Families and first-time pilots want a flying camera for holidays and gardens. It should travel in a small pouch, open in seconds without tools, hover in place by itself indoors or out, and send live 1080p video to a phone. We need a foldable camera quadcopter drone.

It flies in dry weather, bumps into things and lands hard on paving. Children will handle it, so its rotors must turn slowly. One button must cut all power whatever the software does, and no single knock may free the battery. Owners change the battery by hand, and it must not fit upside down. The camera is aimed by hand, from straight ahead to straight down.

We make consumer electronics and toys. We have a toolroom, plastics and metal presses, die casting, machining, printing and assembly lines. Nearby suppliers offer circuit boards, rubber, springs, optics, motors, cells, castings and fasteners.

| Item | Target or limit |
|---|---|
| Volume | 50,000 a year |
| Take-off mass | under 250 g, the usual legal threshold |
| Folded, blades on | 150 × 115 mm |
| Height, open or folded | 65 mm |
| Hover time | 16 min |
| Battery | 3.7 V nominal; 22 W mean draw at most |
| Rotor speed | 7,300 rpm at most |
| Full thrust, fresh battery | 1.5 × weight or more |
| Hard landing | no damage from 7 N at any foot, upward or sideways |
| Arm fold | stays open and folded; 0.05 to 0.15 N·m to move |
| Life | 300 flights |
| Must accept | microSD card (11 × 1 mm), micro-USB B charging lead, 2 mm pin of a clip-on guard at each rotor |
| Cost ex works | US$40 |

---

**What slow rotors and one cell allow**

The battery limits set the energy: 22 W for 16 minutes is 5.9 Wh, or 1.6 Ah at 3.7 V. I aim for 170 g, but my estimates of the pieces add up to about 184 g. I size the lift for the heavier figure, 1.81 N.

At 7,300 rpm (122 turns a second), thrust is about 0.10 × 1.2 × 122² × D⁴. A 120 mm propeller gives 0.37 N, so four give 1.5 N and the aircraft can't leave the ground. At 146 mm each gives about 0.8 N and four give 3.2 N, 1.8 times the weight. Hover then needs about 5,400 rpm.

Small brushed motors with gears are cheaper, but 300 flights are 80 hours, and their brushes seldom last that long. I choose direct-drive brushless outrunners, size 1305, 3,100 rpm a volt, with two ball bearings. Hover needs an estimated 4.7 mN·m against 6 rated. Full throttle needs the whole 8.5 mN·m peak, so it is for bursts.

Hover takes 5,400/3,100 + 1.6 A × 0.35 Ω = 2.3 V, or 3.7 W a motor. With bridges and boards I estimate 18 W in all.

**Getting four long arms into a pouch**

A rigid frame with these rotors would measure 341 × 311 mm, so the arms must fold. With all four at one level, the two arms of a side would collide, since 86 mm arms overlap between hinges 79 mm apart. Setting one hinge outboard of the other arm's motor avoids that, but needs a body some 85 mm wide at one end, and the stowed blades, all at one height, would still run into each other.

So the arms fold at two levels, the rear pair first and the front pair over them. A rear arm with its rotor is 25.2 mm tall from underside to screw heads. The front arms sit 27.5 mm higher and clear it by 2.3 mm. The nose's underside is 1.5 mm lower than the front arms, so the height left there is only 0.8 mm. Half a degree of tilt at the hinge uses that up, so the arm's warp and play must still be worked out. The front therefore stands on long legs and the rear on 11 mm feet.

The hinges are at ±23 and ±39.5 mm, with 86 mm from hinge to rotor. Open, the rotors stand 195 × 165 mm apart, which leaves 19 mm between front and rear discs. The arms fold through 112°. The blades pivot freely on their hubs, lie back along the arms when stowed, and swing out when spun.

**A hinge that clicks and passes five wires**

A plain friction hinge has no felt position and slackens with wear. I use a face cam instead. Three ridges on an acetal cam enter notches in the arm's eye, and a coil spring presses them home: 5.4 N/mm × 2.7 mm = 15 N. At a mean radius of 2.75 mm on 45° flanks that is 0.04 N·m without friction. Greased ridges and keys should bring it to 0.08 to 0.09 N·m, to be tested. The rotor's reaction is a tenth of that.

The ridges repeat every 120° but the arm turns 112°. The 8° left over keep the cam on its ramp at both ends, so it should press the arm against both stops.

The eye turns on two 7.6 mm journals, one on each shell. The upper one is hollow and slit toward the body, and three motor wires and two light wires pass through it. A steel shoulder screw on the axis ties the shells together, and its head seats the spring.

**Where a hard landing goes**

Seven newtons sideways at a front foot bend the leg most just below its hollow base, 27.5 mm up. Taken as a round tube of 8.7 mm with 1.1 mm walls, it sees about 4.4 MPa, which is little for ABS.

Upward, 7 N × 88.6 mm is 0.62 N·m at the hinge. The arm's low root sees about 11 MPa just beyond the eye. The journals, 6.9 mm apart, take about 90 N each. Two webs stiffen that root, and the lower post has no keyway on its inboard side, where the load presses.

A shove square to the arm puts about 100 N on the open stop, 6 mm from the axis. From the other side, about 1 N at the foot folds the arm. A knocked arm thus gives way instead of breaking, but it can also fold in a clumsy landing. With the rotors turning, that brings a front leg into the rear blades, and pieces could hit a child. The leg has only some 9 cm to go, 0.06 s at 1.5 m/s, and the rotors can't stop in that time. So a catch must hold each arm open until a finger frees it; the arm then no longer gives way, and the catch has to bear the 7 N as the open stop does. Still to be worked out are a place for it outside the arm's sweep, a shell that carries some 100 N there, and a release that a finger reaches but a knock doesn't.

**A battery that leaves only on purpose**

The cased pack slides in from the tail. A rail 4.6 mm off centre runs in a channel of the deck above, so the pack can't enter upside down. A sprung acetal plunger drops its barb before a cross bar in the belly. A slider then blocks the plunger, so release takes two separate moves. If the slider stayed where it was put, an owner could forget it, and only the latch would hold the pack. So a coil spring shuts it once the barb has dropped: 0.66 N/mm × 2.8 mm = 1.8 N, about 1,000 times the weight of the 0.18 g slider. The price is a finger's push of 3.8 N to hold it aside whenever the pack goes in or out. The cell has 1.2 mm above it for swelling. The micro-USB socket is in the pack's front face, so charging happens only outside the aircraft.

**Camera and hovering in place**

A motorised camera mount would cost a servo and its driver, and the price aim rules it out. The camera turns on two trunnions, each gripped by an O-ring, between moulded stops at 0° and 90°. A downward optical-flow camera and a barometer hold place and height, because satellite positioning fails indoors. The flight board is screwed hard to its posts, since the power button presses on it. Rotor vibration therefore reaches the inertial sensor and must be filtered in software.

**Plastics at 50,000 a year**

With 200,000 arms a year, machined or printed structure is too slow and dear, so the structure is injection moulded. Shells, arms and camera housing are ABS with walls of 1.0 to 1.2 mm. The arms are channels open below, closed by covers, so no slide is needed for the wire passage. Each arm shape serves one front and one rear corner, so two shapes make four arms.

Blades are unfilled nylon, which fills a 0.4 mm trailing edge. Their carriers and caps are glass-filled nylon for stiffness. Cam, latch and lock are acetal, because they slide. Motors, camera, video module, cell, connectors and screws are bought. Most joints use one 1.7 × 5 mm thread-forming screw.

**Current and leads**

Full throttle draws an estimated 12.5 A through a contact block and an XT30 plug, both rated 15 A. Each arm has a five-way, 3 A plug. The button toggles a latch that drives the main switch in hardware. The card reader opens at the tail, over the battery.

**Putting it together**

1. Arms are fitted with motors, lights, wires and covers, and tested on the bench.
2. The camera goes under the lower shell's nose; flow camera, contacts, deck and boards go inside.
3. Greased cams and arms drop in from above, and the leads are plugged in.
4. The nose grille and upper shell close the body with six screws from below.
5. Detent springs and hinge screws go in only then, from below, so nobody closes the body against spring force.
6. Propellers and battery follow.

A broken blade needs two screws. A broken arm means opening the body.

**Check against the brief**

The model that follows still lacks the arms' catches; it can't be released until it has them.

- Volume: met in moulding; the busiest single-cavity moulds make 200,000 shots a year, some 1,700 hours at 30 s each. Assembly time is still to be worked out.
- Mass: met; 170 g planned, about 184 g by the sum of estimates, of 250 g. To be weighed.
- Folded size: met, about 131 × 100 mm with blades, of 150 × 115.
- Height: met, 63.7 of 65 mm over the front blade screws.
- Hover time: to be tested; 18 W for 16 minutes uses 4.8 of 5.9 Wh.
- Battery: 3.7 V met; mean draw estimated at 18 W, to be tested.
- Rotor speed: 7,300 rpm is the design maximum, but takes only 3.4 V of a full cell's 4.2 V. The motors' processors must therefore cap the speed; to be programmed and tested.
- Thrust: estimated at 1.8 × weight on a full cell, and less as it drains. To be tested.
- Landing: not met yet sideways, since a push that folds a front arm brings its leg into the rear blades. Upward it isn't shown yet. In bending, the leg and arm root see at most 11 of the 40 MPa or so that ABS bears. The open stop, the catch, the slit upper journal and the arm's twist under a sideways load are the weak spots; their stresses must be calculated, and ribs added where needed, before they are tested.
- Bumps: the blades yield on their pivots; shells and hubs are to be tested.
- Arm fold: staying open is not met yet, as about 1 N at the foot folds an arm. Staying folded isn't certain either: the cam has 2.5° of ramp there, and its keys' play takes some 2.1°, so they need a closer fit. The torque is estimated at 0.08 to 0.09 N·m with the catch freed, to be tested.
- Life: to be tested.
- Interfaces: met; a card slot 11.4 mm wide at its narrowest and 1.4 mm high, a micro-USB B socket, and a guard hole 2.2 mm wide at its narrowest.
- One-button cut-off: provided in hardware, to be tested.
- Battery retention: the lock shuts itself with 1.8 N, and only a push sideways and another upward free the pack; knocks to be tested. One-way fit: met by the rail, which makes the pack 15.2 mm high for a 14.1 mm bay.
- Camera aim: met, 0° to 90° between stops.
- Live video and hovering in place: a 1080p camera, a Wi-Fi module and the flow camera are fitted; to be tested.
- Opening without tools: met, arms and blades swing by hand.
- Cost: not costed; bought parts, moulding and assembly must be summed against US$40 before release. The hand-tilted camera, the single cell, the shared arm shapes and the common screw serve it.

design.py (build123d, millimetres) builds the pieces and their assembly, and ends with product, the parts list, where each made piece names the folder of its shop programs. Its other words: bodies: what moves as one, the first standing still; joins: how the copies of a body hold; joints: a tree, each at 0 in the pose drawn; after: joints that move first; holds_by: the pair that keeps a setting, or hand, or load; stops: copies that meet at the end of a range; followers: pushed along until they touch; springs: their two ends; cables: drawn only; order: each copy with the way it comes from, and how far; show: about six seconds of the product at work; comes_out: pulls right out; yearly: how many are made in a year; spec: the ratings, loads, sizes and flows of such a product; drives: what moves each axis; balances: it walks, flies, swims or balances. Part 1 of 3:

FILE: design.py
"""Folding camera quadcopter. The nose points to -y; the origin is on the floor, amid the rotors."""
import math
from functools import cache

from build123d import *


# ---------------------------------------------------------------- moulding and screws
WALL, DRAFT, PIN_DRAFT, SHUT_OFF = 1.2, 1.0, 0.6, 3
PILOT_D, CLEAR_D, BOSS_D = 1.35, 1.9, 3.8        # for 1.7 mm thread-forming screws
RECESS_D, CUP_D, PILOT_DEPTH = 3.6, 5.7, 4.6     # the head's recess and the cup round it
SIDES = (1, -1)

# ---------------------------------------------------------------- axes
HINGE_X, HINGE_Y = 23, 39.5
ARM_L, ARM_ANGLE, FOLD = 86, 30, 112
FRONT_Z, REAR_Z = 38.5, 11                       # undersides of the arms

# ---------------------------------------------------------------- arm: x from the hinge, z from the underside
ARM_W, ARM_H, ROOT_H, ARM_EDGE, ARM_WALL, ARM_DRAFT = 10.2, 11.4, 8.75, 0.8, 1.1, 1.2
COVER_T, COVER_START = 1.0, 5.6
STEP_AT, STEP_RUN, STEP_ANGLE = 10, 3, 60        # the slanted step that passes under the shoulder
POD_D, POD_BORE, POD_FLOOR, MOTOR_Z = 19.0, 16.6, 3.5, 4.7
FLOOR_VENT, COVER_VENT = (6.5, 8.1, 55, 108), (6.3, 8.1, 35, 110)   # the motor's air: inner and outer radius, arc, heading
ARM_VENT = (57, 62.5, 0.7, 2.2)                  # two slots in the cover
GUARD_X, GUARD_D, GUARD_HOLE, GUARD_H, GUARD_RIB = ARM_L - 11.2, 7.0, 2.2, 14.6, 4.8
COVER_SCREWS = [(23, 0), (66.5, 0)]
COVER_SEAT, COVER_CUP = 1.6, 2.6
ARM_RIB_X, WIRE_CLAMP_X, ROOT_RIB_END = 40, 54, 17
LIP_FROM, LIP_TO, MOTOR_PILOT = 28, 50, 0.6
LENS_ARC, LENS_LEDGE_ARC, LENS_DROP, LENS_TOP = 140, 176, 0.2, 3.2
GUIDE_R, GUIDE_ARC, GUIDE_T = 2.9, 120, 1.1      # the lens's light guide
FOOT_START, FOOT_W, FOOT_H = ARM_L - 15.5, 9.4, REAR_Z
LEG_X, LEG_TOP, LEG_TIP, LEG_H = ARM_L + 2.6, 9.8, 5.8, FRONT_Z
LIGHT_X, LIGHT_L, LIGHT_W, LIGHT_T = ARM_L - 3.7, 13.2, 6, 0.8
LIGHT_Z = COVER_T - LIGHT_T                      # the LED stands level with the lens
LEG_SEAT, LEG_WEB = LIGHT_Z - 1.1, 3             # one screw holds leg and light board to the pod
LEG_BASE_END, FOOT_END = (ARM_L + 3, ARM_L + 1), (ARM_L + 7, ARM_L + 1.5)     # outer end of the hollow foot: at its top, at its sole
WIRE_ROOM, WIRE_HOLE, LIGHT_PAD = (ARM_L - 12, ARM_L - 5, 5.6), (ARM_L - 8.2, ARM_L - 5.7, 3.2), (-4.4, 1.4)
LIGHT_BACK, BOARD_HOLE, RIB_H = 6.2, 2.0, 2.5

# ---------------------------------------------------------------- hinge, in the arm's heights
JOURNAL_D, EYE_BORE, THRUST_D, WIRE_BORE, WIRE_GAP = 7.6, 7.8, 10.0, 5.7, 3.0
SEAM_GAP, JOURNAL_END, EYE_FLOOR, CAM_LAND, WIRE_RAMP = 0.25, 7.0, 5.8, 4.15, 0.6
LOBES, LOBE_H, LOBE_TIP, NOTCH_H = 3, 0.8, 0.6, 0.75
LOBE_REACH, NOTCH_REACH, KEY_R = (2.0, 3.5), (1.0, 3.72), 3.6
PRELOAD = 5.5                                    # degrees up the cam's ramp at the open stop; 2.5 are left for the folded one
CAM_D, CAM_T, CAM_Z, CAM_LIFT, KEY_W, KEY_L = 7.5, 1.0, 2.8, 0.75, 1.8, 2.3
KEY_ANGLES = (0, 110, -110)                      # three share the detent's torque; the post is whole inboard, where lift and landings press
POST_TOP, THRUST_Z, SHELF_Z, SPRING_SEAT, SPRING_BORE = CAM_Z - CAM_LIFT, -0.2, -0.3, -2.3, 4.8
SPRING_D, SPRING_WIRE, SPRING_COILS, SPRING_FREE = 4.5, 0.6, 4, 7.8
SPRING_L = CAM_Z - SPRING_SEAT
PIN_D, PIN_L, PIN_HEAD, PIN_HEAD_T, PIN_SOCKET = 2.5, 10.5, 6.5, 1.2, (1.5, 0.9)   # the hinge screw; its hexagon socket: across flats, depth
PIN_THREAD, PIN_PITCH, PIN_THREAD_L, PIN_BOSS = 1.7, 0.6, 3.8, 3.5
PIN_END = SPRING_SEAT + PIN_L
SWING_PLAY, STOP_OPEN, STOP_FOLDED, STOP_H = 0.3, 6.8, 8.5, 7

# ---------------------------------------------------------------- motor and propeller: z from the motor's foot
MOTOR_PCD, MOTOR_FOOT_D, MOTOR_FOOT_T, SHAFT_D, SHAFT_TOP = 9, 12, 2.0, 2, 14
STATOR_D, STATOR_Z, STATOR_H, SLOTS, POLES, AIR_GAP = 13, 2.9, 5.0, 9, 12, 0.2
BEARING_D, BEARING_H, BEARING_Z = 5, 2.5, (1.2, 5.9)
BELL_D, BELL_RIM, BELL_ROOF, BELL_TOP = 16, 2.6, 9.0, 10.8
PIVOT_R, PIVOT_D, HUB_W, HUB_BOSS, HUB_HOLE, M16_CLEAR = 6, 3.6, 6.6, 4.6, 2.7, 1.8
CARRIER_H, PIVOT_H, CAP_T, CAP_RECESS = 4.7, 2.1, 2.0, 0.4                         # the blade screws end within the bell's roof, clear of the winding
PILLAR_D, SPIGOT_D, SPIGOT_H, WEB_T = 4.9, 5.4, 3, 1.6                             # under the carrier
EYE_D, EYE_T, BLADE_PLAY, BLADE_TAIL, CAMBER, CONING = 7.0, 1.9, 0.2, 0.4, 0.035, 1.8
AEROFOIL = [(0.02, 0.39), (0.07, 0.68), (0.16, 0.91), (0.3, 1), (0.5, 0.92), (0.75, 0.6), (1, 0)]   # share of the chord, share of the thickness
GATE_FLAT = 3.2                                  # keeps the gate clear of the carrier
BLADE_SWING = (-114, 118)                        # until the blade's neck meets the carrier
BLADE_ROWS = [  # distance from the pivot, leading edge, trailing edge, pitch angle, thickness
    (2.4, 2.3, -2.3, 0, 1.6), (4.6, 3.4, -3.9, 4, 1.6), (8, 4.3, -7.5, 17, 1.5), (12, 4.8, -10.6, 23, 1.4),
    (16, 4.9, -11.5, 23, 1.35), (23, 4.6, -10.8, 20, 1.3), (35, 3.6, -9.3, 16, 1.2), (47, 2.4, -8.2, 13, 1.15),
    (57, 1.1, -7.1, 11, 1.1), (62.5, 0.1, -6.5, 10, 1.1), (65.5, -1.0, -5.7, 10, 1.1), (67, -2.5, -4.4, 10, 1.0)]
HUB_ANGLE_FRONT, HUB_ANGLE_REAR = 90, 92.5

# ---------------------------------------------------------------- body: the +x halves of plans, as (x, y, corner radius)
BELLY_Z, TRAY_Z = REAR_Z + SPRING_SEAT - WALL, FRONT_Z + SHELF_Z - WALL
SEAM_FRONT, SEAM_REAR = FRONT_Z + ROOT_H + SEAM_GAP, REAR_Z + ROOT_H + SEAM_GAP
WAIST_X, WAIST_Y, SEAM_FOOT_Y, LUG_Y, TAIL_Y, CHEST_Y = 17, -4.5, 20, 48.8, 57, -49.5
NOSE = [(0, -73.5, 120), (24.8, -71.3, 10), (29.4, -34.5, 8.5), (16.6, WAIST_Y)]
SKIRT_TOP, TOP_Z, FACET_RUN, TAIL_Z, NOSE_DRAFT = 49.2, 53.5, 7.4, 47.8, 2
LUG = [(14.8, 26), (30, 32.7, 3), (30, LUG_Y, 4.5), (14.8, LUG_Y)]
LUG_TOP, LUG_EDGE = 25, 1.2
LUG_WEB = [(14.8, 28.5), (18.6, 28.5), (27, LUG_Y), (14.8, LUG_Y)]                             # behind the rear arm
LUG_HOLLOW = [(18.4, 27.6), (30, 32.7, 3), (30, 47.5, 3), (18.4, 41.5)]
UPPER_HULL = [(WAIST_X, -26), (WAIST_X, 44, 8), (11, TAIL_Y, 3.5)]
LOWER_HULL = [(16.3, CHEST_Y, 3), (16.3, WAIST_Y), (WAIST_X, SEAM_FOOT_Y), (WAIST_X, LUG_Y)]
CHIN = [(CHEST_Y, 19), (-37, BELLY_Z)]           # the belly's slope behind the camera
SHELF = [(28.9, -37.5, 3), (25.5, -32.5, 3), (15, -29.5)]
NOSE_SCREWS, TAIL_SCREW = [(18.6, -63.5), (21.5, -49)], (17.5, 46)
NOSE_JOINT, SCREW_FLOOR, SPIGOT = 46, 1.5, 0.8   # the bosses beside the hinges enter the lower shell's cups
TAIL_JOINT = SEAM_REAR - SPIGOT
BAND_Y, BAND_Z, BAND_T, BAND_LAP = -64.5, 39.2, 2.2, 0.85
GRILLE_D, GRILLE_PITCH, GRILLE_ROWS = 1.5, 3.6, [(45.5, 10), (43.3, 9), (41.1, 8)]
VENT_PITCH, VENT_Y, VENT_L, VENT_W = 4, -43.5, 6, 1.5
SPINE = [(14.6, -44, 3), (17.7, -10.5, 6), (15.8, -4, 6), (15, 40, 20), (10.7, TAIL_Y - 0.2, 3.5)]
SPINE_ROWS = [(-48, 55.8), (-28, 56.8), (-8, 57.3), (12, 56.9), (32, 55.5), (47, 53.5), (60, 50.4)]   # y, crown's height
SPINE_DRAFT, CROWN_SAG, CROWN_HALF, GROOVE = 4, 1.0, 20, (-2.5, 39, 1.4, 0.6)
GROOVE_FLOOR, DIMPLE_D = 0.4, 1.2               # the floors of the V-groove and of the dimple at its front end
SPINE_SCREWS = [(-35, 50.6), (43, 46.6)]         # y, and the height of the boss's end
TOP_WINDOWS, TOP_WINDOW_X = [(-13, 9), (13, 35)], 10.5
SEAM_RIB = (15.2, 16.4, -33, WAIST_Y + 2)        # bears on the lower shell's rim
SEAM_TABS, TAB_LAP, TAB_PLAY = [(-28, 13.3, 1.2), (-19, 13.3, 1.2), (-10, 13.3, 1.2), (WAIST_Y, 14.1, 11), (2, 14.4, 2.4), (14, 14.4, 2.4)], 2.5, 0.1   # behind the lower shell's rim: y, inner face, width
BUTTON_Y, BUTTON_L, BUTTON_W, BUTTON_FLANGE, BUTTON_TOP, BUTTON_STEM, BUTTON_TRAVEL = -22, 10.6, 6.6, 54.3, 57.05, 2.6, 0.3
BUTTON_DISH = (1.5, 0.25)                        # the cap's rim, and the depth within it
FLANGE_T, BUTTON_PLAY = 0.9, 0.35                # room at both ends of the stroke for the stack under the switch

# ---------------------------------------------------------------- battery
PACK_X, PACK_FRONT, PACK_PLAY, PACK_WALL = 14.3, -18.8, 0.3, 1.0
PACK_Z, PACK_SPLIT, PACK_TOP = BELLY_Z + WALL + 0.1, 16, 22.5
PACK_FLOOR, PACK_ROOF = PACK_Z + PACK_WALL, PACK_TOP - PACK_WALL
PACK = [(PACK_X, PACK_FRONT, 1.5), (PACK_X, 47.8, 4), (10.3, TAIL_Y - 0.2, 3)]
PACK_SCREWS, PACK_BOSS = [(9.3, 50), (-9.3, 50), (-10.7, -14)], 5.6
PACK_LAP, PARTITION = (-8, 44, 0.5, 0.8), (46.4, 47.4)       # the lid's lips: from, to, thickness, depth; the wall between cell and latch
RAIL_X, RAIL_W, RAIL_H = 4.6, 1.2, 1.5           # on the lid: the pack goes in only one way up
GRIP_YS, GRIP_W, GRIP_H = (50.2, 52.2, 54.2), 0.9, 0.8
LATCH_X, LATCH_FRONT, LATCH_REAR, LATCH_PLAY, LATCH_TRAVEL = 4, 47.55, 55.55, 0.15, 1.5
LATCH_TOP, LATCH_CHEEK, LATCH_POST = PACK_FLOOR + 1, 51.35, 12.2
BARB_Y, BARB_LAND, BARB_H, BARB_PLAY, BAR_W = 50.1, 0.45, 1.25, 0.25, 1.9
BELLY_END = BARB_Y + BARB_PLAY + BAR_W
TONGUE = [(14.8, LUG_Y - 2), (14.8, LUG_Y), (13, BELLY_END, 1.5)]   # the belly under the pack's tail
LATCH_SPRING_D, LATCH_WIRE, LATCH_COILS, LATCH_FREE = 3.4, 0.4, 7, 13
LATCH_SPRING_Y, LATCH_SPRING_L = (LATCH_FRONT + LATCH_CHEEK) / 2, PACK_ROOF - LATCH_TOP
LOCK_FRONT, LOCK_T, LOCK_W, LOCK_TRAVEL, TOE_W, KNOB_W, KNOB_H = 52.65, 3.0, 7, 3, 1.6, 4.8, 2.2
LOCK_SPRING_D, LOCK_WIRE, LOCK_COILS, LOCK_FREE = 2.6, 0.3, 10, 12
LOCK_HORN, LOCK_SEAT, LOCK_PEG = -2.3, 6.9, (3.4, 1.2)   # the spring lies between the lock's horn and the lid's seat, on a peg: its end and width
LOCK_SPRING_AT = (LOCK_HORN, LOCK_FRONT + LOCK_T / 2, (PACK_SPLIT + KNOB_H + PACK_ROOF) / 2)
CELL, CELL_PAD = (26, 55, 10), (20, 40, 0.5)     # 1.2 mm stay free above the cell, for its swelling
CELL_Y, CELL_Z = 18.4, PACK_FLOOR + CELL_PAD[2]
GUARD_BOARD_Z, GUARD_BOARD_TOP, CONTACT_Z, CONTACT_PITCH, CELL_TAB_X = 12.7, 13.5, 16, 4, 5.3
GUARD_BOARD, GUARD_RIBS, CHARGE_X, CHARGE_W = (-6.5, 12.9, -10.6), (-4, 10), 9, 7.4   # micro-USB B
CONTACT_T, CONTACT_H, CONTACT_W, CONTACT_FLANGE = 0.6, 3, 8, 1.5
BUTTRESS = (4.5, 6.0, 4)                         # behind the contact block: inner face, outer face, length
PAD, PAD_SQUEEZE, PAD_R = (7.6, 3, 1.5), 0.45, (2, 0.5)   # one foam pad serves camera and wires

# ---------------------------------------------------------------- deck and electronics
DECK_Z, DECK_T, DECK_X, DECK_FRONT = PACK_TOP + PACK_PLAY, 1.1, 15.0, -27.5
DECK_SCREW, DECK_RIBS, DECK_HOLD_Y = (11, -24.3), [(-10, 15.6), (8, 16.1), (16.5, 16.4), (43, 16.9)], 21.5   # ribs: y, outer face
DECK_PEG, DECK_EAR_T, DECK_WIDE, DECK_WAIST = (16.6, 31.2), 1.0, 15.55, (11.5, 34, 42)   # the waist lets the rear arms' wires up
FENCE_CREST_X, FENCE_FOOT_X = 15.3, 16.6         # the ramp between the battery bay and the rear arms' wires
DECK_HOLE, DECK_HOLE_X, DECK_HOLE_YS, DECK_RIB_W, LEAD_NOTCH_X = 9, -3.6, range(-11, 36, 11), 1.3, 4.5
BOARD_W, BOARD_FRONT, BOARD_REAR, BOARD_Z, BOARD_T = 28, -39, 31, 36, 1.0
BOARD_PEGS, PEG_D = [(11.4, 1.4), (-11.4, -0.4)], 1.8
BOARD_SCREWS = [(s * 11, y) for s in SIDES for y in (-18, 11.5)]
BOARD_TOP = BOARD_Z + BOARD_T
ARM_SOCKET_X, ARM_SOCKET_IN, ARM_PIN_PITCH = 6.85, 3.7, 1.5
ARM_PLUG_X, SIGNAL_PLUG_X, PLUG_GRIP = 4.7, 2.5, 0.02
VIDEO_SOCKET, FLOW_SOCKET, SUPPLY_Y, SUPPLY_PITCH = (-9.5, -12), (9.5, -12), -15.5, 5
XT30_W, XT30_H, XT30_BODY, XT30_GRIP, XT30_CUPS = 10, 5.2, (4.1, 13.1), 4, 3   # the socket's body, from its pins
SWITCH_H, SWITCH_TIP, ANTENNA_PAD = 1.6, 2.5, (0, 17.5)
VIDEO_Y, VIDEO_Z, VIDEO_SCREW = -58.5, 42.6, (12, -53)
VIDEO_PORT, FLEX_TAIL = (9.5, -3), 12.5           # the module's two small sockets; the width of the camera lead's end, 24 ways x 0.5
FLOW_Y, FLOW_Z, FLOW_SCREW_X, FLOW_LENS = -31, 14, 6.8, 6
READER_Y, READER_Z, READER_SCREW, HOLDER = 47.9, 27.6, (9.3, 44), (14, 15, 1.9)
CARD_W, CARD_T = 11, 1                           # microSD
CARD_Z, SLOT_H, SLOT_LEAD, SILL_X = READER_Z - 0.95, 1.4, 0.5, 7
BAROMETER, BAROMETER_PAD = (10, 6), (5, 5, 3)   # open-cell foam, pressed over the sensor against draughts

# ---------------------------------------------------------------- camera: z along the lens, y up, from the tilt axis
TILT_Y, TILT_Z, TILT = -61.5, 23, 90
CAM_W, CAM_H, CAM_HALF, CAM_WALL, CAM_NOTCH = 21.4, 17, 6.5, 1.1, (5.6, 1.3)
LENS_Y, RING_D, RING_H, BARREL_D = -1.9, 10, 2.8, 7
MODULE_W, MODULE_PLAY, MODULE_RIB_H = 7.8, 0.1, 2                           # the module's square holder, and the ribs that keep its image level
STUB_D, STUB_BORE, STUB_END, GLAND_X, GLAND_W, GLAND_D = 3.1, 3.35, 7.5, 9.0, 1.3, 4.7      # for an O-ring 3 x 1
CAMERA_SCREWS = [(s * 4.2, 5) for s in SIDES]
CHEEK_X, CHEEK_IN, CHEEK_L, CHEEK_END = 12.3, 11, 12, 15
CHEEK_ROOT, BRACKET_T = 13.2, 2.0                                           # under the nose
BRACKET_SCREW, BRACKET_SEAT, EAR = (15.4, -58.2), 1.5, (18.2, -61.2, -52)     # the ear's outer edge, front and rear
CAMERA_LEAD_Y, FLEX_SLOT, TILT_STOP_X = -53, (0.45, 1.85), 9


# ================================================================ sketches and features
def tan(angle):
    return math.tan(math.radians(angle))


def polar(r, angle, x=0.0, y=0.0):
    return x + r * math.cos(math.radians(angle)), y + r * math.sin(math.radians(angle))


def flip(corners, sx=1, sy=1):
    return [(sx * x, sy * y, *r) for x, y, *r in corners]


def whole(half):
    """A plan from its +x half."""
    return half + [c for c in flip(half, -1)[::-1] if c[0]]


def pair(x, y):
    return [(s * x, y) for s in SIDES]


def rect(x0, x1, y0, y1, r=0):
    return [(x0, y0, r), (x1, y0, r), (x1, y1, r), (x0, y1, r)]


def strip(x0, x1, width, r=0):
    """A rectangle centred on the x axis."""
    return rect(x0, x1, -width / 2, width / 2, r)


def centred(x, y, r=0):
    return strip(-x / 2, x / 2, y, r)


def turned(corners, angle, x=0.0, y=0.0):
    """A plan turned about the origin and moved to x, y."""
    return [(*polar(v, angle + 90, *polar(u, angle, x, y)), *r) for u, v, *r in corners]


def outline(corners, z=0.0, grow=0.0):
    """A sketch at height z through corners (x, y) or (x, y, radius), offset outward by grow."""
    ring = [Vector(c[0], c[1], z) for c in corners]
    hand = math.copysign(1, sum(a.X * b.Y - a.Y * b.X for a, b in zip(ring, ring[1:] + ring[:1])))
    bends = []
    for k, corner in enumerate(corners):
        come, go = (ring[k] - ring[k - 1]).normalized(), (ring[(k + 1) % len(ring)] - ring[k]).normalized()
        turn = math.atan2(come.cross(go).Z, come.dot(go))
        out = Vector((come + go).Y, -(come + go).X).normalized() * hand
        tip, convex = ring[k] + out * (grow / math.cos(turn / 2)), math.copysign(1, turn * hand)
        r = max(corner[2] + convex * grow, 0.2) if len(corner) > 2 and corner[2] else 0
        back = r * abs(math.tan(turn / 2))
        bends.append((tip - come * back, tip - out * (convex * r * (1 / math.cos(turn / 2) - 1)), tip + go * back, r))
    edges = []
    for (start, middle, end, r), following in zip(bends, bends[1:] + bends[:1]):
        if r:
            edges.append(Edge.make_three_point_arc(start, middle, end))
        if (following[0] - end).length > 1e-5:
            edges.append(Edge.make_line(end, following[0]))
    return Face(Wire(edges))


def pad(corners, z0, z1, taper=DRAFT, grow=0.0, mode=Mode.ADD, plane=Plane.XY):
    """A drafted extrusion: the plan holds at z0 and narrows toward z1."""
    way = math.copysign(1, z1 - z0)
    with BuildPart(mode=Mode.PRIVATE) as feature:
        extrude(outline(corners, z0, grow), abs(z1 - z0), (0, 0, way))
        if taper:
            draft(feature.faces().sort_by(Axis.Z)[1:-1], Plane((0, 0, z0), z_dir=(0, 0, way)), taper)
    return add(Part([feature.part.solid().transform_shape(plane.reverse_transform)]), mode=mode)


def pocket(corners, z0, z1, taper=DRAFT, grow=0.0, plane=Plane.XY):
    return pad(corners, z0, z1, taper, grow, Mode.SUBTRACT, plane)


def boss(places, d, z0, z1, taper=PIN_DRAFT, mode=Mode.ADD):
    """Round drafted bosses: d holds at z0 and narrows toward z1."""
    h, tip = abs(z1 - z0), d / 2 - abs(z1 - z0) * tan(taper)
    with Locations(*[(x, y, (z0 + z1) / 2) for x, y in places]):
        if not taper:
            return Cylinder(d / 2, h, mode=mode)
        return Cone(*((d / 2, tip) if z1 > z0 else (tip, d / 2)), h, mode=mode)


def bore(places, d, z0, z1, taper=0.0):
    return boss(places, d, z0, z1, taper, Mode.SUBTRACT)


def across(profile, half=60, mode=Mode.ADD, plane=Plane.YZ):
    """A side profile (y, z) extruded to both sides."""
    return pad(profile, -half, half, 0, mode=mode, plane=plane)


def rod(d, x0, x1, y=0.0, z=0.0, mode=Mode.ADD):
    """A cylinder along x."""
    with Locations(((x0 + x1) / 2, y, z)):
        return Cylinder(d / 2, abs(x1 - x0), rotation=(0, 90, 0), mode=mode)


def sector(r0, r1, arc, x=0.0, z=0.0):
    """A sketch of part of a ring, centred on +x."""
    at = lambda r, a: Vector(*polar(r, a, x), z)
    return Face(Wire([Edge.make_three_point_arc(at(r1, -arc / 2), at(r1, 0), at(r1, arc / 2)), Edge.make_line(at(r1, arc / 2), at(r0, arc / 2)),
                      Edge.make_three_point_arc(at(r0, arc / 2), at(r0, 0), at(r0, -arc / 2)), Edge.make_line(at(r0, -arc / 2), at(r1, -arc / 2))]))


def radial(angle):
    """An upright sketch plane whose normal points outward at that angle."""
    return Plane((0, 0, 0), x_dir=polar(1, angle + 90), z_dir=polar(1, angle))


FRONTAL = Plane.XZ   # sketches of x and z; its normal points ahead

# ================================================================ arms
ARM_PLAN = [(-ARM_W / 2, -ARM_W / 2, ARM_W / 2), (ARM_L, -ARM_W / 2), (ARM_L, ARM_W / 2), (-ARM_W / 2, ARM_W / 2, ARM_W / 2)]
CHANNEL_W, CHANNEL_START = ARM_W - 2 * ARM_WALL, EYE_BORE / 2 + 1.2
EYE_SLOT = strip(3.0, CHANNEL_START + 1, WIRE_GAP)
POD, LEG_SCREW = [(ARM_L, 0)], [(LIGHT_X, 0)]
LENS_WINDOW = sector(POD_BORE / 2 - 2.3, POD_D / 2 + 1.5, LENS_ARC + 2, ARM_L, COVER_T)
MOTOR_SCREWS = [polar(MOTOR_PCD / 2, k * 120) for k in range(3)]


def pod_vents(vent, z0, z1):
    """Two curved windows, one on each side of the motor's foot."""
    r0, r1, arc, heading = vent
    for s in SIDES:
        extrude(sector(r0, r1, arc, z=z0).rotate(Axis.Z, s * heading).moved(Pos(ARM_L, 0)), z1 - z0, (0, 0, 1), mode=Mode.SUBTRACT)


def over_step(low, high, shift=0.0):
    """Cuts the slanted step: what lies above low at the root, up to a slope that rises to high."""
    start = STEP_AT + shift
    across([(-20, low), (start, low), (start + STEP_RUN * (high + 1 - low) / (high - low), high + 1), (-20, high + 1)], 80, Mode.SUBTRACT, radial(STEP_ANGLE - 90))


@cache
def make_arm_a():
    """The arm that folds clockwise: a channel open below, the hinge's eye at one end and the motor's pod at the other."""
    ceiling, lobes = ARM_H - ARM_WALL, [180 + k * 360 / LOBES for k in range(LOBES)]
    with BuildPart() as channel:
        pad(rect(CHANNEL_START, ARM_L - POD_D / 2 - 0.1, -CHANNEL_W / 2, CHANNEL_W / 2, 1), COVER_T, ceiling, ARM_DRAFT)
        over_step(ROOT_H - ARM_WALL, ceiling, 0.4)
        boss(COVER_SCREWS, BOSS_D, COVER_CUP, ARM_H, -PIN_DRAFT, Mode.SUBTRACT)
        for x, edge in ((ARM_RIB_X, ceiling - RIB_H), (WIRE_CLAMP_X, COVER_T + PAD[2] - PAD_SQUEEZE)):
            pocket(strip(x - ARM_WALL / 2, x + ARM_WALL / 2, 2 * ARM_W), edge, ARM_H, -PIN_DRAFT)
        for s in SIDES:   # two webs stiffen the low root, and a cross rib backs the wall where the stop meets it
            pocket(flip(rect(0, ROOT_RIB_END, WIRE_GAP / 2 + 0.1, WIRE_GAP / 2 + 0.1 + ARM_WALL), 1, s), COVER_T, ARM_H, -PIN_DRAFT)
            pocket(flip(rect(STOP_FOLDED - ARM_WALL, STOP_FOLDED, WIRE_GAP / 2 + 0.5, ARM_W), 1, s), COVER_T, ARM_H, -PIN_DRAFT)
    with BuildPart() as arm:
        pad(ARM_PLAN, COVER_T, ARM_H - ARM_EDGE, ARM_DRAFT)
        pad(ARM_PLAN, ARM_H - ARM_EDGE, ARM_H, 45, -(ARM_H - ARM_EDGE - COVER_T) * tan(ARM_DRAFT))
        over_step(ROOT_H, ARM_H)
        boss(POD, POD_D, COVER_T, ARM_H)
        boss([(0, 0)], ARM_W, COVER_T, 0, 3)
        boss([(GUARD_X, 0)], GUARD_D, ceiling, GUARD_H, 3)
        pad(strip(GUARD_X - GUARD_RIB, GUARD_X, ARM_WALL + 0.3), ceiling, GUARD_H - 0.6, 3)
        add(channel.part, mode=Mode.SUBTRACT)
        bore(COVER_SCREWS, PILOT_D, COVER_CUP, COVER_CUP + PILOT_DEPTH)
        # pod: the motor's well, and the room for screw heads, wires and light under its floor
        bore(POD, POD_BORE, MOTOR_Z + MOTOR_PILOT, GUARD_H, -PIN_DRAFT)
        bore(POD, MOTOR_FOOT_D + 0.2, MOTOR_Z, MOTOR_Z + MOTOR_PILOT, -10)
        bore(POD, POD_BORE + 0.2, COVER_T, POD_FLOOR, DRAFT)
        pocket(strip(*WIRE_ROOM), COVER_T, POD_FLOOR)
        pocket(strip(*WIRE_HOLE, 0.6), COVER_T, MOTOR_Z + MOTOR_PILOT, 0)
        bore([(ARM_L + x, y) for x, y in MOTOR_SCREWS], M16_CLEAR, POD_FLOOR, MOTOR_Z)
        pod_vents(FLOOR_VENT, POD_FLOOR, MOTOR_Z + MOTOR_PILOT)
        extrude(LENS_WINDOW, LENS_TOP - COVER_T, (0, 0, 1), mode=Mode.SUBTRACT)
        boss(LEG_SCREW, BOSS_D - 0.2, LIGHT_Z + LIGHT_T, POD_FLOOR, -DRAFT)
        bore(LEG_SCREW, PILOT_D, LIGHT_Z + LIGHT_T, MOTOR_Z)
        bore([(GUARD_X, 0)], GUARD_HOLE, ceiling - 1, GUARD_H, -DRAFT)
        # eye: a bore for each journal, the detent's notches and the hinge screw's hole between them, and the wires' way up
        bore([(0, 0)], EYE_BORE, CAM_LAND, 0, -PIN_DRAFT)
        bore([(0, 0)], EYE_BORE, EYE_FLOOR, ROOT_H, -PIN_DRAFT)
        bore([(0, 0)], PIN_D + 0.6, CAM_LAND, EYE_FLOOR)
        pocket([(1.8, EYE_FLOOR), (3.3, EYE_FLOOR - WIRE_RAMP - 0.15), (3.3, EYE_FLOOR)], 0.2 - WIRE_GAP / 2, WIRE_GAP / 2 - 0.2, 0, plane=FRONTAL)
        tip = LOBE_TIP / 2 + 0.05
        for angle in lobes:
            notch = [(-tip - NOTCH_H, CAM_LAND), (tip + NOTCH_H, CAM_LAND), (tip, CAM_LAND + NOTCH_H), (-tip, CAM_LAND + NOTCH_H)]
            pocket(notch, *NOTCH_REACH, 0, plane=radial(angle))
        pocket(EYE_SLOT, 0, ROOT_H - ARM_WALL, PIN_DRAFT)
    return arm.part


@cache
def make_arm_b():
    with BuildPart() as arm:
        add(mirror(make_arm_a(), Plane.XZ, mode=Mode.PRIVATE))
    return arm.part


def foot_sections(end_top, end_sole, grow=0.0, top=0.0):
    half, sole = FOOT_W / 2, FOOT_W / 2 - 0.5
    return [outline(rect(FOOT_START, end_top, -half, half, 4), top, grow), outline(rect(FOOT_START + 0.5, end_sole, -sole, sole, 3.5), -FOOT_H - grow, grow)]


def leg_sections(grow=0.0, top=0.0):
    return [outline(rect(LEG_X - w / 2, LEG_X + w / 2, -w / 2, w / 2, 0.36 * w), z, grow) for w, z in ((LEG_TOP, top), (LEG_TIP, -LEG_H - grow))]


def arm_cover(leg):
    """Closes the arm from below; a screw through its hollow foot clamps the light board to the pod."""
    ends = LEG_BASE_END if leg else FOOT_END
    with BuildPart() as cover:
        pad(rect(COVER_START, ARM_L, -ARM_W / 2, ARM_W / 2), COVER_T, 0, 3)
        boss(POD, POD_D, COVER_T, 0, 3)
        extrude(sector(POD_BORE / 2, 11, LENS_ARC + 2, ARM_L), COVER_T, (0, 0, 1), mode=Mode.SUBTRACT)
        loft(foot_sections(*ends), ruled=True)
        if leg:
            loft(leg_sections(), ruled=True)
        loft(foot_sections(*ends, -ARM_WALL, COVER_T), ruled=True, mode=Mode.SUBTRACT)
        if leg:
            loft(leg_sections(-ARM_WALL, COVER_T), ruled=True, mode=Mode.SUBTRACT)
        boss(LEG_SCREW, CUP_D - 0.2, LIGHT_Z, -FOOT_H + 0.5, -PIN_DRAFT)
        pad(strip(LIGHT_X - LEG_WEB / 2, LIGHT_X + LEG_WEB / 2, FOOT_W - 1.8), LIGHT_Z, -FOOT_H + 0.5, -PIN_DRAFT)
        bore(LEG_SCREW, RECESS_D - 0.1, LEG_SEAT, -FOOT_H, -PIN_DRAFT)
        bore(LEG_SCREW, CLEAR_D, LEG_SEAT, LIGHT_Z)
        boss(COVER_SCREWS, CUP_D, COVER_T, COVER_CUP, 3)
        bore(COVER_SCREWS, RECESS_D, 0, COVER_SEAT, DRAFT)
        bore(COVER_SCREWS, CLEAR_D, 0, COVER_CUP)
        pod_vents(COVER_VENT, 0, COVER_T)
        for s in SIDES:
            pocket(flip(rect(*ARM_VENT, 0.5), 1, s), 0, COVER_T, 0)
            pad(flip(rect(LIP_FROM, LIP_TO, CHANNEL_W / 2 - 1.1, CHANNEL_W / 2 - 0.1), 1, s), COVER_T, COVER_T + 1, 2)
    return cover.part


@cache
def make_leg_cover():
    return arm_cover(True)


@cache
def make_foot_cover():
    return arm_cover(False)


@cache
def make_light_lens():
    """A band of diffusing plastic in the pod's rim, and a fan that leads the LED's light to it; its ledge reaches behind the rim at both ends.
    Built about the motor's axis."""
    inner = POD_BORE / 2 + 0.1
    with BuildPart() as lens:
        loft([sector(inner, POD_D / 2 + 0.15, LENS_ARC, z=COVER_T), sector(inner + 0.04, POD_D / 2 + 0.1, LENS_ARC - 0.5, z=LENS_TOP - 0.15)], ruled=True)
        loft([sector(inner, POD_D / 2 + 0.15, LENS_ARC, z=COVER_T), sector(inner + 0.02, POD_D / 2 + 0.05, LENS_ARC - 0.5, z=-LENS_DROP)], ruled=True)
        extrude(sector(inner - 1.25, inner - 0.15, LENS_LEDGE_ARC, z=COVER_T), GUIDE_T, (0, 0, 1))
        extrude(sector(inner - 0.5, inner + 0.3, LENS_ARC - 6, z=COVER_T), GUIDE_T, (0, 0, 1))
        extrude(sector(GUIDE_R, inner - 0.7, GUIDE_ARC, z=COVER_T), GUIDE_T, (0, 0, 1))
    return lens.part


LIGHT_PLAN = strip(-LIGHT_BACK, LIGHT_L - LIGHT_BACK, LIGHT_W, 1.5)


@cache
def make_light_board():
    with BuildPart() as board:
        extrude(outline(LIGHT_PLAN), LIGHT_T, (0, 0, 1))
        bore([(0, 0)], BOARD_HOLE, 0, LIGHT_T)
    return board.part


# ================================================================ hinge
@cache
def make_detent_cam():
    """Three ridges above, three keys below that slide in the hinge post; z = 0 is the spring's seat.
    Ridges, keys and the arm's eye run in a silicone grease with PTFE, which does not attack ABS."""
    with BuildPart() as cam:
        boss([(0, 0)], CAM_D, 0, CAM_T, 3)
        bore([(0, 0)], PIN_D + 0.5, 0, CAM_T)
        for angle in (180 + k * 360 / LOBES for k in range(LOBES)):
            half = LOBE_TIP / 2
            pad([(-half - LOBE_H, CAM_T), (half + LOBE_H, CAM_T), (half, CAM_T + LOBE_H), (-half, CAM_T + LOBE_H)], *LOBE_REACH, 0, plane=radial(angle))
        for angle in KEY_ANGLES:
            pad(turned(strip(SPRING_BORE / 2 + 0.05, KEY_R, KEY_W), angle), 0, -KEY_L, PIN_DRAFT)
    return cam.part


@cache
def make_detent_spring():
    return ring(SPRING_D, SPRING_D - 2 * SPRING_WIRE, SPRING_L)


@cache
def make_hinge_screw():
    """A shoulder screw through the hinge. It ties the two shells on the axis, and its head is the spring's seat (z = 0):
    the thread bites before the spring is touched, and draws it to its length."""
    across_flats, depth = PIN_SOCKET
    with BuildPart() as screw:
        boss([(0, 0)], PIN_HEAD, 0, PIN_HEAD_T, 0)
        fillet(screw.faces().sort_by(Axis.Z)[-1].edges(), 0.4)
        boss([(0, 0)], PIN_D, 0, -PIN_L, 0)
        boss([(0, 0)], PIN_THREAD, -PIN_L, 0.5 - PIN_L - PIN_THREAD_L, 0)
        boss([(0, 0)], PIN_THREAD, 0.5 - PIN_L - PIN_THREAD_L, -PIN_L - PIN_THREAD_L, 30)
        with BuildSketch(Plane.XY.offset(PIN_HEAD_T)):
            RegularPolygon(across_flats / 2, 6, major_radius=False)
        extrude(amount=-depth, mode=Mode.SUBTRACT)
    return screw.part


def ring(outer, inner, height):
    with BuildPart() as washer:
        boss([(0, 0)], outer, 0, height, 0)
        bore([(0, 0)], inner, 0, height)
    return washer.part


CORNERS = [(-1, -1), (1, -1), (1, 1), (-1, 1)]   # front right, front left, rear left, rear right, facing the way it flies


def arm_height(sy):
    return FRONT_Z if sy < 0 else REAR_Z


def arm_heading(sx, sy):
    return sy * ARM_ANGLE if sx > 0 else 180 - sy * ARM_ANGLE


def cam_heading(sx, sy):
    return arm_heading(sx, sy) + sx * sy * PRELOAD


def at_hinge(corners, angle, sx, sy):
    """A plan given along the rear left arm, swung to that angle and taken to the hinge at sx, sy."""
    return flip(turned(corners, angle, HINGE_X, HINGE_Y), sx, sy)


def swing_edge(reach, open_side, more=0.0):
    """A point on the edge of the room that the rear left arm sweeps, or so much more beyond it."""
    gap = ARM_W / 2 + SWING_PLAY + more
    return turned([(reach, gap if open_side else -gap)], ARM_ANGLE if open_side else ARM_ANGLE - FOLD, HINGE_X, HINGE_Y)[0]


def swing_apex(more=0.0):
    gap = ARM_W / 2 + SWING_PLAY + more
    return *swing_edge(-gap * tan(90 - FOLD / 2), True, more), gap


SWING = [swing_apex(), swing_edge(16, False), (HINGE_X + 16, HINGE_Y - 12), swing_edge(16, True)]


def hinge_post(sx, sy):
    """The lower journal: a thrust collar, and a post with keyways for the cam; the spring goes up through it."""
    z, at = arm_height(sy), [(sx * HINGE_X, sy * HINGE_Y)]
    with BuildPart(mode=Mode.PRIVATE) as post:
        boss(at, THRUST_D, z + THRUST_Z, z + (SHELF_Z - WALL / 2 if sy < 0 else SPRING_SEAT), -PIN_DRAFT)
        boss(at, JOURNAL_D, z + THRUST_Z, z + POST_TOP - 0.3)
        boss(at, JOURNAL_D - 0.04, z + POST_TOP - 0.3, z + POST_TOP, 30)
        for angle in KEY_ANGLES:
            keyway = turned(strip(1.5, JOURNAL_D / 2 + 0.05, KEY_W + 0.2), cam_heading(sx, sy) + angle, *at[0])
            pocket(keyway, z + POST_TOP - KEY_L - 0.05, z + POST_TOP - 0.3, -PIN_DRAFT)
            pocket(keyway, z + POST_TOP - 0.3, z + POST_TOP, -40, 0.02)
    return post.part


def hinge_stops(sx, sy):
    """A rib for the open arm and one for the folded arm."""
    z, side = arm_height(sy) + SHELF_Z, ARM_W / 2 - 0.01
    pad(at_hinge(rect(STOP_OPEN - 1.5, STOP_OPEN, side, side + 1.3), ARM_ANGLE, sx, sy), z, z + STOP_H, PIN_DRAFT)
    pad(at_hinge(rect(STOP_FOLDED - 1.5, STOP_FOLDED, -side - 2.3, -side), ARM_ANGLE - FOLD, sx, sy), z, z + STOP_H, PIN_DRAFT)


def hinge_journal(sx, sy, ceiling):
    """The upper journal: hollow, and slit toward the body for the wires; the hinge screw's boss stands in its middle."""
    z, at = arm_height(sy), [(sx * HINGE_X, sy * HINGE_Y)]
    with BuildPart(mode=Mode.PRIVATE) as journal:
        boss(at, THRUST_D - 0.4, z + ROOT_H, ceiling, -PIN_DRAFT)
        boss(at, JOURNAL_D, z + ROOT_H, z + JOURNAL_END + 0.3)
        boss(at, JOURNAL_D - 0.04, z + JOURNAL_END + 0.3, z + JOURNAL_END, 30)
        bore(at, WIRE_BORE, z + JOURNAL_END, ceiling, PIN_DRAFT)
        pocket(at_hinge(strip(1, 8, WIRE_GAP + 0.6), 180, sx, sy), z + JOURNAL_END, ceiling)
        boss(at, PIN_BOSS, z + PIN_END, ceiling, -PIN_DRAFT)
    return journal.part


# ================================================================ body
def seam_line(lift=0.0):
    """The parting of the two shells, seen from the side."""
    return [(-100, SEAM_FRONT + lift), (WAIST_Y, SEAM_FRONT + lift), (SEAM_FOOT_Y, SEAM_REAR + lift), (100, SEAM_REAR + lift)]


def deck_line(lift=0.0):
    """The top of the upper shell, which falls toward the tail."""
    fall = (TOP_Z - TAIL_Z) / TAIL_Y
    return [(-100, TOP_Z + lift), (0, TOP_Z + lift), (100, TOP_Z - 100 * fall + lift)]


def above(line, mode=Mode.SUBTRACT):
    return across(line + [(line[-1][0], 120), (line[0][0], 120)], mode=mode)


def below(line, mode=Mode.SUBTRACT):
    return across(line + [(line[-1][0], -40), (line[0][0], -40)], mode=mode)


def under_chin(lift=0.0):
    (y0, z0), (y1, z1) = CHIN
    fall = (z0 - z1) / (y1 - y0)
    across([(y0 - 2, z0 + 2 * fall + lift), (y1 + 4, z1 - 4 * fall + lift), (y0 - 2, z1 - 4 * fall + lift)], mode=Mode.SUBTRACT)


TRAY = whole(NOSE[:2] + SHELF)
SWING_LEAN = 0.35   # the walls round the front arms lean back by the shut-off angle
TRAY_ROOM = whole(NOSE[:2] + flip([(27.7, swing_edge(8.5, True, SWING_LEAN)[1] + 0.1), swing_apex(SWING_LEAN), swing_edge(4, False, SWING_LEAN), (14, HINGE_Y - 4.7)], 1, -1))
BAY_X = PACK_X + PACK_PLAY
BULKHEAD_Y = PACK_FRONT - 0.1
CONTACT_FRONT = BULKHEAD_Y - WALL - 0.25 - CONTACT_FLANGE


def lower_hull(grow=0.0, mode=Mode.ADD):
    """The narrow tub under the battery and boards; with grow, its inside."""
    plan = whole(LOWER_HULL[:-1] + [(WAIST_X, LUG_Y - 3 * grow)])
    floor = BELLY_Z - grow
    return pad(plan, floor, SEAM_FRONT + 1, -PIN_DRAFT, grow - (SEAM_REAR - floor) * tan(PIN_DRAFT), mode)


def wire_fence():
    """Walls the battery bay off from the rear arm's wires, and turns them up past the pack's corner."""
    with BuildPart(mode=Mode.PRIVATE) as fence:
        pad(rect(BAY_X, WAIST_X, DECK_WAIST[1], DECK_RIBS[-1][0]), BELLY_Z + WALL, PACK_TOP, 0.5)
        across([(FENCE_CREST_X, PACK_TOP), (FENCE_FOOT_X, SEAM_REAR), (WAIST_X, SEAM_REAR), (WAIST_X, PACK_TOP)], mode=Mode.SUBTRACT, plane=FRONTAL)
    return fence.part


NOSE_BOSSES = [p for screw in NOSE_SCREWS for p in pair(*screw)]
BAND_NOTCH = rect(-40, 40, -90, BAND_Y)

@cache
def make_lower_shell():
    tray_floor, floor, lug_top = TRAY_Z + WALL, BELLY_Z + WALL, REAR_Z + SHELF_Z
    with BuildPart() as room:
        lower_hull(-WALL)
        under_chin(1.4 * WALL)
        pad(TRAY_ROOM, SEAM_FRONT, tray_floor, NOSE_DRAFT, -WALL)
    with BuildPart() as lug:
        pad(LUG, lug_top, BELLY_Z, 3)
        pad(LUG_WEB, lug_top, SEAM_REAR, PIN_DRAFT)
        pocket(SWING, lug_top, SEAM_REAR, -PIN_DRAFT)
        pocket(LUG_HOLLOW, lug_top, floor, 3, -WALL)
        mirror(about=Plane.YZ)
    with BuildPart() as fittings:
        # battery bay: guide ribs and two pillars that carry the deck, the wires' fence, and the bulkhead with the contact block's slot
        for y, outer in DECK_RIBS:
            pad(rect(BAY_X, outer, y - 0.8, y + 0.8), floor, DECK_Z, 0.5)
        boss([DECK_PEG], BOSS_D - 0.1, DECK_Z, floor, -0.5)
        add(wire_fence())
        pad(rect(5.1, 15.6, BULKHEAD_Y - WALL - 0.2, BULKHEAD_Y), floor, DECK_Z, 0.5)
        pad(rect(*BUTTRESS[:2], CONTACT_FRONT - 0.1 - BUTTRESS[2], CONTACT_FRONT - 0.1), floor, CONTACT_Z + 3, 0.5)
        # bosses for the deck, the flow camera, the camera's bracket, the video board and the shell's screws; the camera's stop
        boss([DECK_SCREW], BOSS_D, DECK_Z, floor, -PIN_DRAFT)
        boss([(FLOW_SCREW_X, FLOW_Y)], BOSS_D, FLOW_Z, floor, -PIN_DRAFT)
        boss([BRACKET_SCREW], BOSS_D, VIDEO_Z - 0.4, tray_floor, -PIN_DRAFT)
        boss([VIDEO_SCREW], BOSS_D, VIDEO_Z, tray_floor, -PIN_DRAFT)
        boss([(VIDEO_SCREW[0], VIDEO_Y - 8)], 1.8, VIDEO_Z, tray_floor, -DRAFT)
        boss(NOSE_SCREWS[:1], CUP_D - 0.1, NOSE_JOINT, tray_floor, -PIN_DRAFT)
        boss(NOSE_SCREWS[1:], CUP_D + 0.1, NOSE_JOINT + SPIGOT, tray_floor, -PIN_DRAFT)
        boss([TAIL_SCREW], CUP_D - 0.2, floor, SEAM_REAR)
        boss([(HINGE_X, -HINGE_Y)], SPRING_BORE + 3 * WALL, TRAY_Z, FRONT_Z + SPRING_SEAT, 3)
        pad(rect(TILT_STOP_X - 0.55, TILT_STOP_X + 0.55, TILT_Y + CAM_HALF + 0.01, CHEST_Y + 0.5), TILT_Z + CAM_HALF + 0.01, TRAY_Z, -PIN_DRAFT)
        for sy in SIDES:
            hinge_stops(1, sy)
        mirror(about=Plane.YZ)
    with BuildPart() as holes:
        for sy in SIDES:
            boss([(HINGE_X, sy * HINGE_Y)], SPRING_BORE, arm_height(sy) + SPRING_SEAT, arm_height(sy) + POST_TOP, -PIN_DRAFT)
        boss([(HINGE_X, HINGE_Y)], PIN_HEAD + 0.4, REAR_Z + SPRING_SEAT, BELLY_Z, -DRAFT)
        boss([DECK_SCREW], PILOT_D, DECK_Z, DECK_Z - 6)
        boss([DECK_PEG], PEG_D + 0.15, DECK_Z, DECK_Z - 5)
        boss(NOSE_SCREWS[1:], BOSS_D + 0.2, NOSE_JOINT, NOSE_JOINT + SPIGOT, -5)
        boss([TAIL_SCREW], BOSS_D + 0.2, TAIL_JOINT, SEAM_REAR, -5)
        boss([(FLOW_SCREW_X, FLOW_Y)], PILOT_D, FLOW_Z, FLOW_Z - PILOT_DEPTH - 0.2, 0)
        boss([VIDEO_SCREW], PILOT_D, VIDEO_Z, VIDEO_Z - PILOT_DEPTH, 0)
        boss([BRACKET_SCREW], PILOT_D, TRAY_Z, TRAY_Z + PILOT_DEPTH - 0.5, 0)
        boss(NOSE_SCREWS, RECESS_D - 0.1, NOSE_JOINT - SCREW_FLOOR, TRAY_Z, -PIN_DRAFT)
        boss(NOSE_SCREWS, CLEAR_D, TRAY_Z, NOSE_JOINT, 0)
        boss([TAIL_SCREW], RECESS_D - 0.2, TAIL_JOINT - SCREW_FLOOR, BELLY_Z, -0.5)
        boss([TAIL_SCREW], CLEAR_D, BELLY_Z, SEAM_REAR, 0)
        mirror(about=Plane.YZ)
        # the latch's window, the flow camera's, the camera lead's, and the vents
        pad(rect(-LATCH_X, LATCH_X, LATCH_FRONT, BARB_Y), BELLY_Z, floor, 0, BARB_PLAY)
        boss([(0, FLOW_Y)], FLOW_LENS + 0.4, BELLY_Z, floor, 0)
        pad(rect(-FLEX_TAIL / 2 - 1, FLEX_TAIL / 2 + 1, CAMERA_LEAD_Y - 1.2, CAMERA_LEAD_Y + 1.2, 1), TRAY_Z, tray_floor, 0)
        for x in range(-2 * VENT_PITCH, 3 * VENT_PITCH, VENT_PITCH):
            pad(rect(x - VENT_W / 2, x + VENT_W / 2, VENT_Y - VENT_L / 2, VENT_Y + VENT_L / 2, 0.5), BELLY_Z, 20, 0)
    with BuildPart() as shell:
        lower_hull()
        under_chin()
        above(seam_line())
        pad(TRAY, SEAM_FRONT, TRAY_Z, NOSE_DRAFT)
        for s in SIDES:
            pocket(flip(SWING, s, -1), tray_floor, SEAM_FRONT, -SHUT_OFF)
        pocket(BAND_NOTCH, BAND_Z, SEAM_FRONT, -SHUT_OFF)
        add(lug.part)
        pad(whole(TONGUE), floor, BELLY_Z, 0)
        add(room.part, mode=Mode.SUBTRACT)
        pad(rect(-6, 6, BULKHEAD_Y - WALL - 0.15, BULKHEAD_Y - 0.05), floor, CONTACT_Z - 3, 0.5)
        add([hinge_post(*c) for c in CORNERS])
        add(fittings.part)
        add(holes.part, mode=Mode.SUBTRACT)
    return shell.part


def upper_skin(wall=0.0):
    """The upper shell's outer body; with wall, the room under it."""
    slope = math.degrees(math.atan(FACET_RUN / (TOP_Z - SKIRT_TOP)))
    nose, eaves = whole(NOSE[:-1] + [(NOSE[-1][0] - 4.3, WAIST_Y + 10)]), SKIRT_TOP - 0.56 * wall
    with BuildPart(mode=Mode.PRIVATE) as skin:
        pad(nose, SEAM_FRONT - wall, eaves, 0, -wall)
        pad(nose, eaves, TOP_Z - wall, slope, -wall)
        pad(whole(UPPER_HULL), SEAM_REAR, TOP_Z - wall, DRAFT, -wall)
        above(deck_line(-wall))
        if not wall:
            below(seam_line())
        for s in SIDES:
            lug = flip([(x - 2 * wall * (x < 15), y, *r) for x, y, *r in LUG], s)
            pad(lug, SEAM_REAR, LUG_TOP - LUG_EDGE - 0.4 * wall, 2, -wall)
            pad(lug, LUG_TOP - LUG_EDGE - 0.4 * wall, LUG_TOP - wall, 45, -wall - (LUG_TOP - LUG_EDGE - 0.4 * wall - SEAM_REAR) * tan(2))
    return skin.part


BAY_MOUTH = rect(-BAY_X, BAY_X, LUG_Y - 4, TAIL_Y + 4)
SILL_TOP = CARD_Z - SLOT_H / 2
SILL_NOTCH, CARD_SLOT = (rect(-x, x, TAIL_Y - 3, TAIL_Y + 4) for x in (SILL_X + 0.15, CARD_W / 2 + 0.3))
BUTTON_GUIDE = TOP_Z - 6


def tail_opening():
    """The battery bay's mouth, and over it a notch: the deck's sill fills its foot, and leaves a slot with a lead-in before the card holder."""
    pad(BAY_MOUTH, DECK_Z, SEAM_REAR - 1, -SHUT_OFF)
    pad(SILL_NOTCH, DECK_Z, SILL_TOP, SHUT_OFF)
    pad(CARD_SLOT, SILL_TOP, SILL_TOP + SLOT_H, SHUT_OFF)
    top, tail = SILL_TOP + SLOT_H, TAIL_Y - (CARD_Z - SEAM_REAR) * tan(DRAFT)
    across([(tail - SLOT_LEAD, top), (tail + 1, top), (tail + 0.2, top + SLOT_LEAD + 0.2)], CARD_W / 2 + 0.2)


def seam_tab(y, inner, width):
    """A rib of the upper shell that reaches down behind the lower shell's rim. The long one deepens the shell's waist against landings."""
    share = min(max((y - WAIST_Y) / (SEAM_FOOT_Y - WAIST_Y), 0), 1)
    seam, hull = SEAM_FRONT + share * (SEAM_REAR - SEAM_FRONT), LOWER_HULL[1][0] + share * (WAIST_X - LOWER_HULL[1][0])
    foot, roof = max(seam - TAB_LAP - share * width / 2, DECK_Z + DECK_T), TOP_Z - max(y, 0) * (TOP_Z - TAIL_Z) / TAIL_Y - WALL / 2
    outer = hull - WALL + (foot - SEAM_REAR) * tan(PIN_DRAFT) - TAB_PLAY
    with BuildPart(mode=Mode.PRIVATE) as tab:
        pad(rect(inner, outer + WALL / 2, y - width / 2, y + width / 2), foot, roof, -0.5)
        with BuildPart(mode=Mode.SUBTRACT):
            pad(rect(outer, 20, y - width, y + width), foot, roof, 0.5)
            above(seam_line())
            across([(outer - 0.4, foot), (outer + 0.1, foot), (outer + 0.1, foot + 1)], plane=FRONTAL)
    return tab.part


@cache
def make_upper_shell():
    with BuildPart() as fittings:
        for sy in SIDES:
            add(hinge_journal(1, sy, (TOP_Z if sy < 0 else LUG_TOP) - WALL / 2))
        boss(NOSE_SCREWS, BOSS_D, NOSE_JOINT, TOP_Z - WALL / 2, -PIN_DRAFT)
        boss([TAIL_SCREW], BOSS_D, TAIL_JOINT, LUG_TOP - WALL / 2, -PIN_DRAFT)
        pad(rect(*SEAM_RIB), SEAM_FRONT, TOP_Z - WALL / 2, -PIN_DRAFT)
        add([seam_tab(*tab) for tab in SEAM_TABS])
        pad(rect(BAY_X - 0.2, 15.9, DECK_HOLD_Y - 0.55, DECK_HOLD_Y + 0.55), DECK_Z + DECK_T, TAIL_Z + 2, -0.5)
        with BuildPart(mode=Mode.SUBTRACT):
            pad(rect(0, 40, -80, 0), SKIRT_TOP - 0.5, 60, 0)
            add(upper_skin(WALL / 2), mode=Mode.SUBTRACT)
        mirror(about=Plane.YZ)
        # under the spine: cups for its bosses, and the button's guide
        for y, z in SPINE_SCREWS:
            boss([(0, y)], BOSS_D + 2.5, TOP_Z - max(y, 0) * (TOP_Z - TAIL_Z) / TAIL_Y - WALL / 2, z - WALL, DRAFT)
        boss([(0, BUTTON_Y)], BUTTON_STEM + 2.6, TOP_Z, BUTTON_GUIDE, DRAFT)
        boss([(0, BUTTON_Y)], BUTTON_STEM + 2.6, TOP_Z, BUTTON_FLANGE - BUTTON_TRAVEL - BUTTON_PLAY, DRAFT)
    with BuildPart() as holes:
        boss(NOSE_BOSSES, PILOT_D, NOSE_JOINT, NOSE_JOINT + PILOT_DEPTH, 0)
        boss(pair(*TAIL_SCREW), PILOT_D, TAIL_JOINT, TAIL_JOINT + PILOT_DEPTH, 0)
        for sx, sy in CORNERS:
            boss([(sx * HINGE_X, sy * HINGE_Y)], PILOT_D + 0.05, arm_height(sy) + PIN_END, arm_height(sy) + PIN_END + PIN_THREAD_L + 0.55)
        tail_opening()
        for y0, y1 in TOP_WINDOWS:
            pad(rect(-TOP_WINDOW_X, TOP_WINDOW_X, y0, y1, 3), TAIL_Z - 2, TOP_Z, 0)
        for y, z in SPINE_SCREWS:
            boss([(0, y)], BOSS_D + 0.2, z, TOP_Z, -DRAFT)
            boss([(0, y)], CLEAR_D, z - WALL, z, 0)
        boss([(0, BUTTON_Y)], BUTTON_STEM + 0.2, BUTTON_GUIDE, BUTTON_FLANGE, -PIN_DRAFT)
    with BuildPart() as shell:
        add(upper_skin())
        add(upper_skin(WALL), mode=Mode.SUBTRACT)
        add(fittings.part)
        add(holes.part, mode=Mode.SUBTRACT)
    return shell.part


def crown(drop=0.0):
    """All that lies under the spine's crowned top, lowered by drop."""
    def section(y, z):
        left, top, right = Vector(-CROWN_HALF, y, z - CROWN_SAG), Vector(0, y, z), Vector(CROWN_HALF, y, z - CROWN_SAG)
        feet = Vector(CROWN_HALF, y, 40), Vector(-CROWN_HALF, y, 40)
        return Face(Wire([Edge.make_three_point_arc(left, top, right), Edge.make_line(right, feet[0]), Edge.make_line(*feet), Edge.make_line(feet[1], left)]))
    return loft([section(y, z - drop) for y, z in SPINE_ROWS], mode=Mode.PRIVATE)


BUTTON = rect(-BUTTON_W / 2, BUTTON_W / 2, BUTTON_Y - BUTTON_L / 2, BUTTON_Y + BUTTON_L / 2, 2.4)
BUTTON_STOP = BUTTON_FLANGE + FLANGE_T + BUTTON_PLAY


@cache
def make_spine_cover():
    start, end, width, depth = GROOVE
    with BuildPart() as room:
        pad(whole(SPINE), TAIL_Z - 1, 60, SPINE_DRAFT, (TOP_Z - TAIL_Z) * tan(SPINE_DRAFT) - WALL - 0.1)
        add(crown(WALL), mode=Mode.INTERSECT)
        pocket(BUTTON, BUTTON_STOP, 60, -DRAFT, 1.2)
        with BuildPart(mode=Mode.SUBTRACT):   # the wall keeps its thickness under the groove
            pad(rect(-width / 2, width / 2, start - DIMPLE_D / 2, end, 0.4), 50, 60, -DRAFT, WALL / 2)
            add(crown(WALL + depth), mode=Mode.SUBTRACT)
    with BuildPart() as groove:
        top, ys = crown(), [start + k * (end - start) / 6 for k in range(7)]
        zs = [max(point.Z for point, _ in top.find_intersection_points(Axis((0, y, 0), (0, 0, 1)))) for y in ys]
        vee = whole([(GROOVE_FLOOR / 2, -depth), (width - GROOVE_FLOOR / 2, depth)])
        loft([Face(Wire.make_polygon([(x, y, z + rise) for x, rise in vee])) for y, z in zip(ys, zs)])
        boss([(0, start)], DIMPLE_D, zs[0] - depth - 0.05, zs[0] + depth, -30)
    with BuildPart() as spine:
        pad(whole(SPINE), TAIL_Z - 1, 60, SPINE_DRAFT, (TOP_Z - TAIL_Z) * tan(SPINE_DRAFT))
        add(crown(), mode=Mode.INTERSECT)
        fillet(spine.faces().sort_by(Axis.Z)[-1].edges(), 0.9)
        below(deck_line())
        add(room.part, mode=Mode.SUBTRACT)
        add(groove.part, mode=Mode.SUBTRACT)
        pocket(BUTTON, TOP_Z, 60, 0, 0.2)
        for y, z in SPINE_SCREWS:
            with BuildPart():
                boss([(0, y)], BOSS_D, z, 60, -PIN_DRAFT)
                add(crown(WALL / 2), mode=Mode.INTERSECT)
            bore([(0, y)], PILOT_D, z, z + PILOT_DEPTH)
    return spine.part
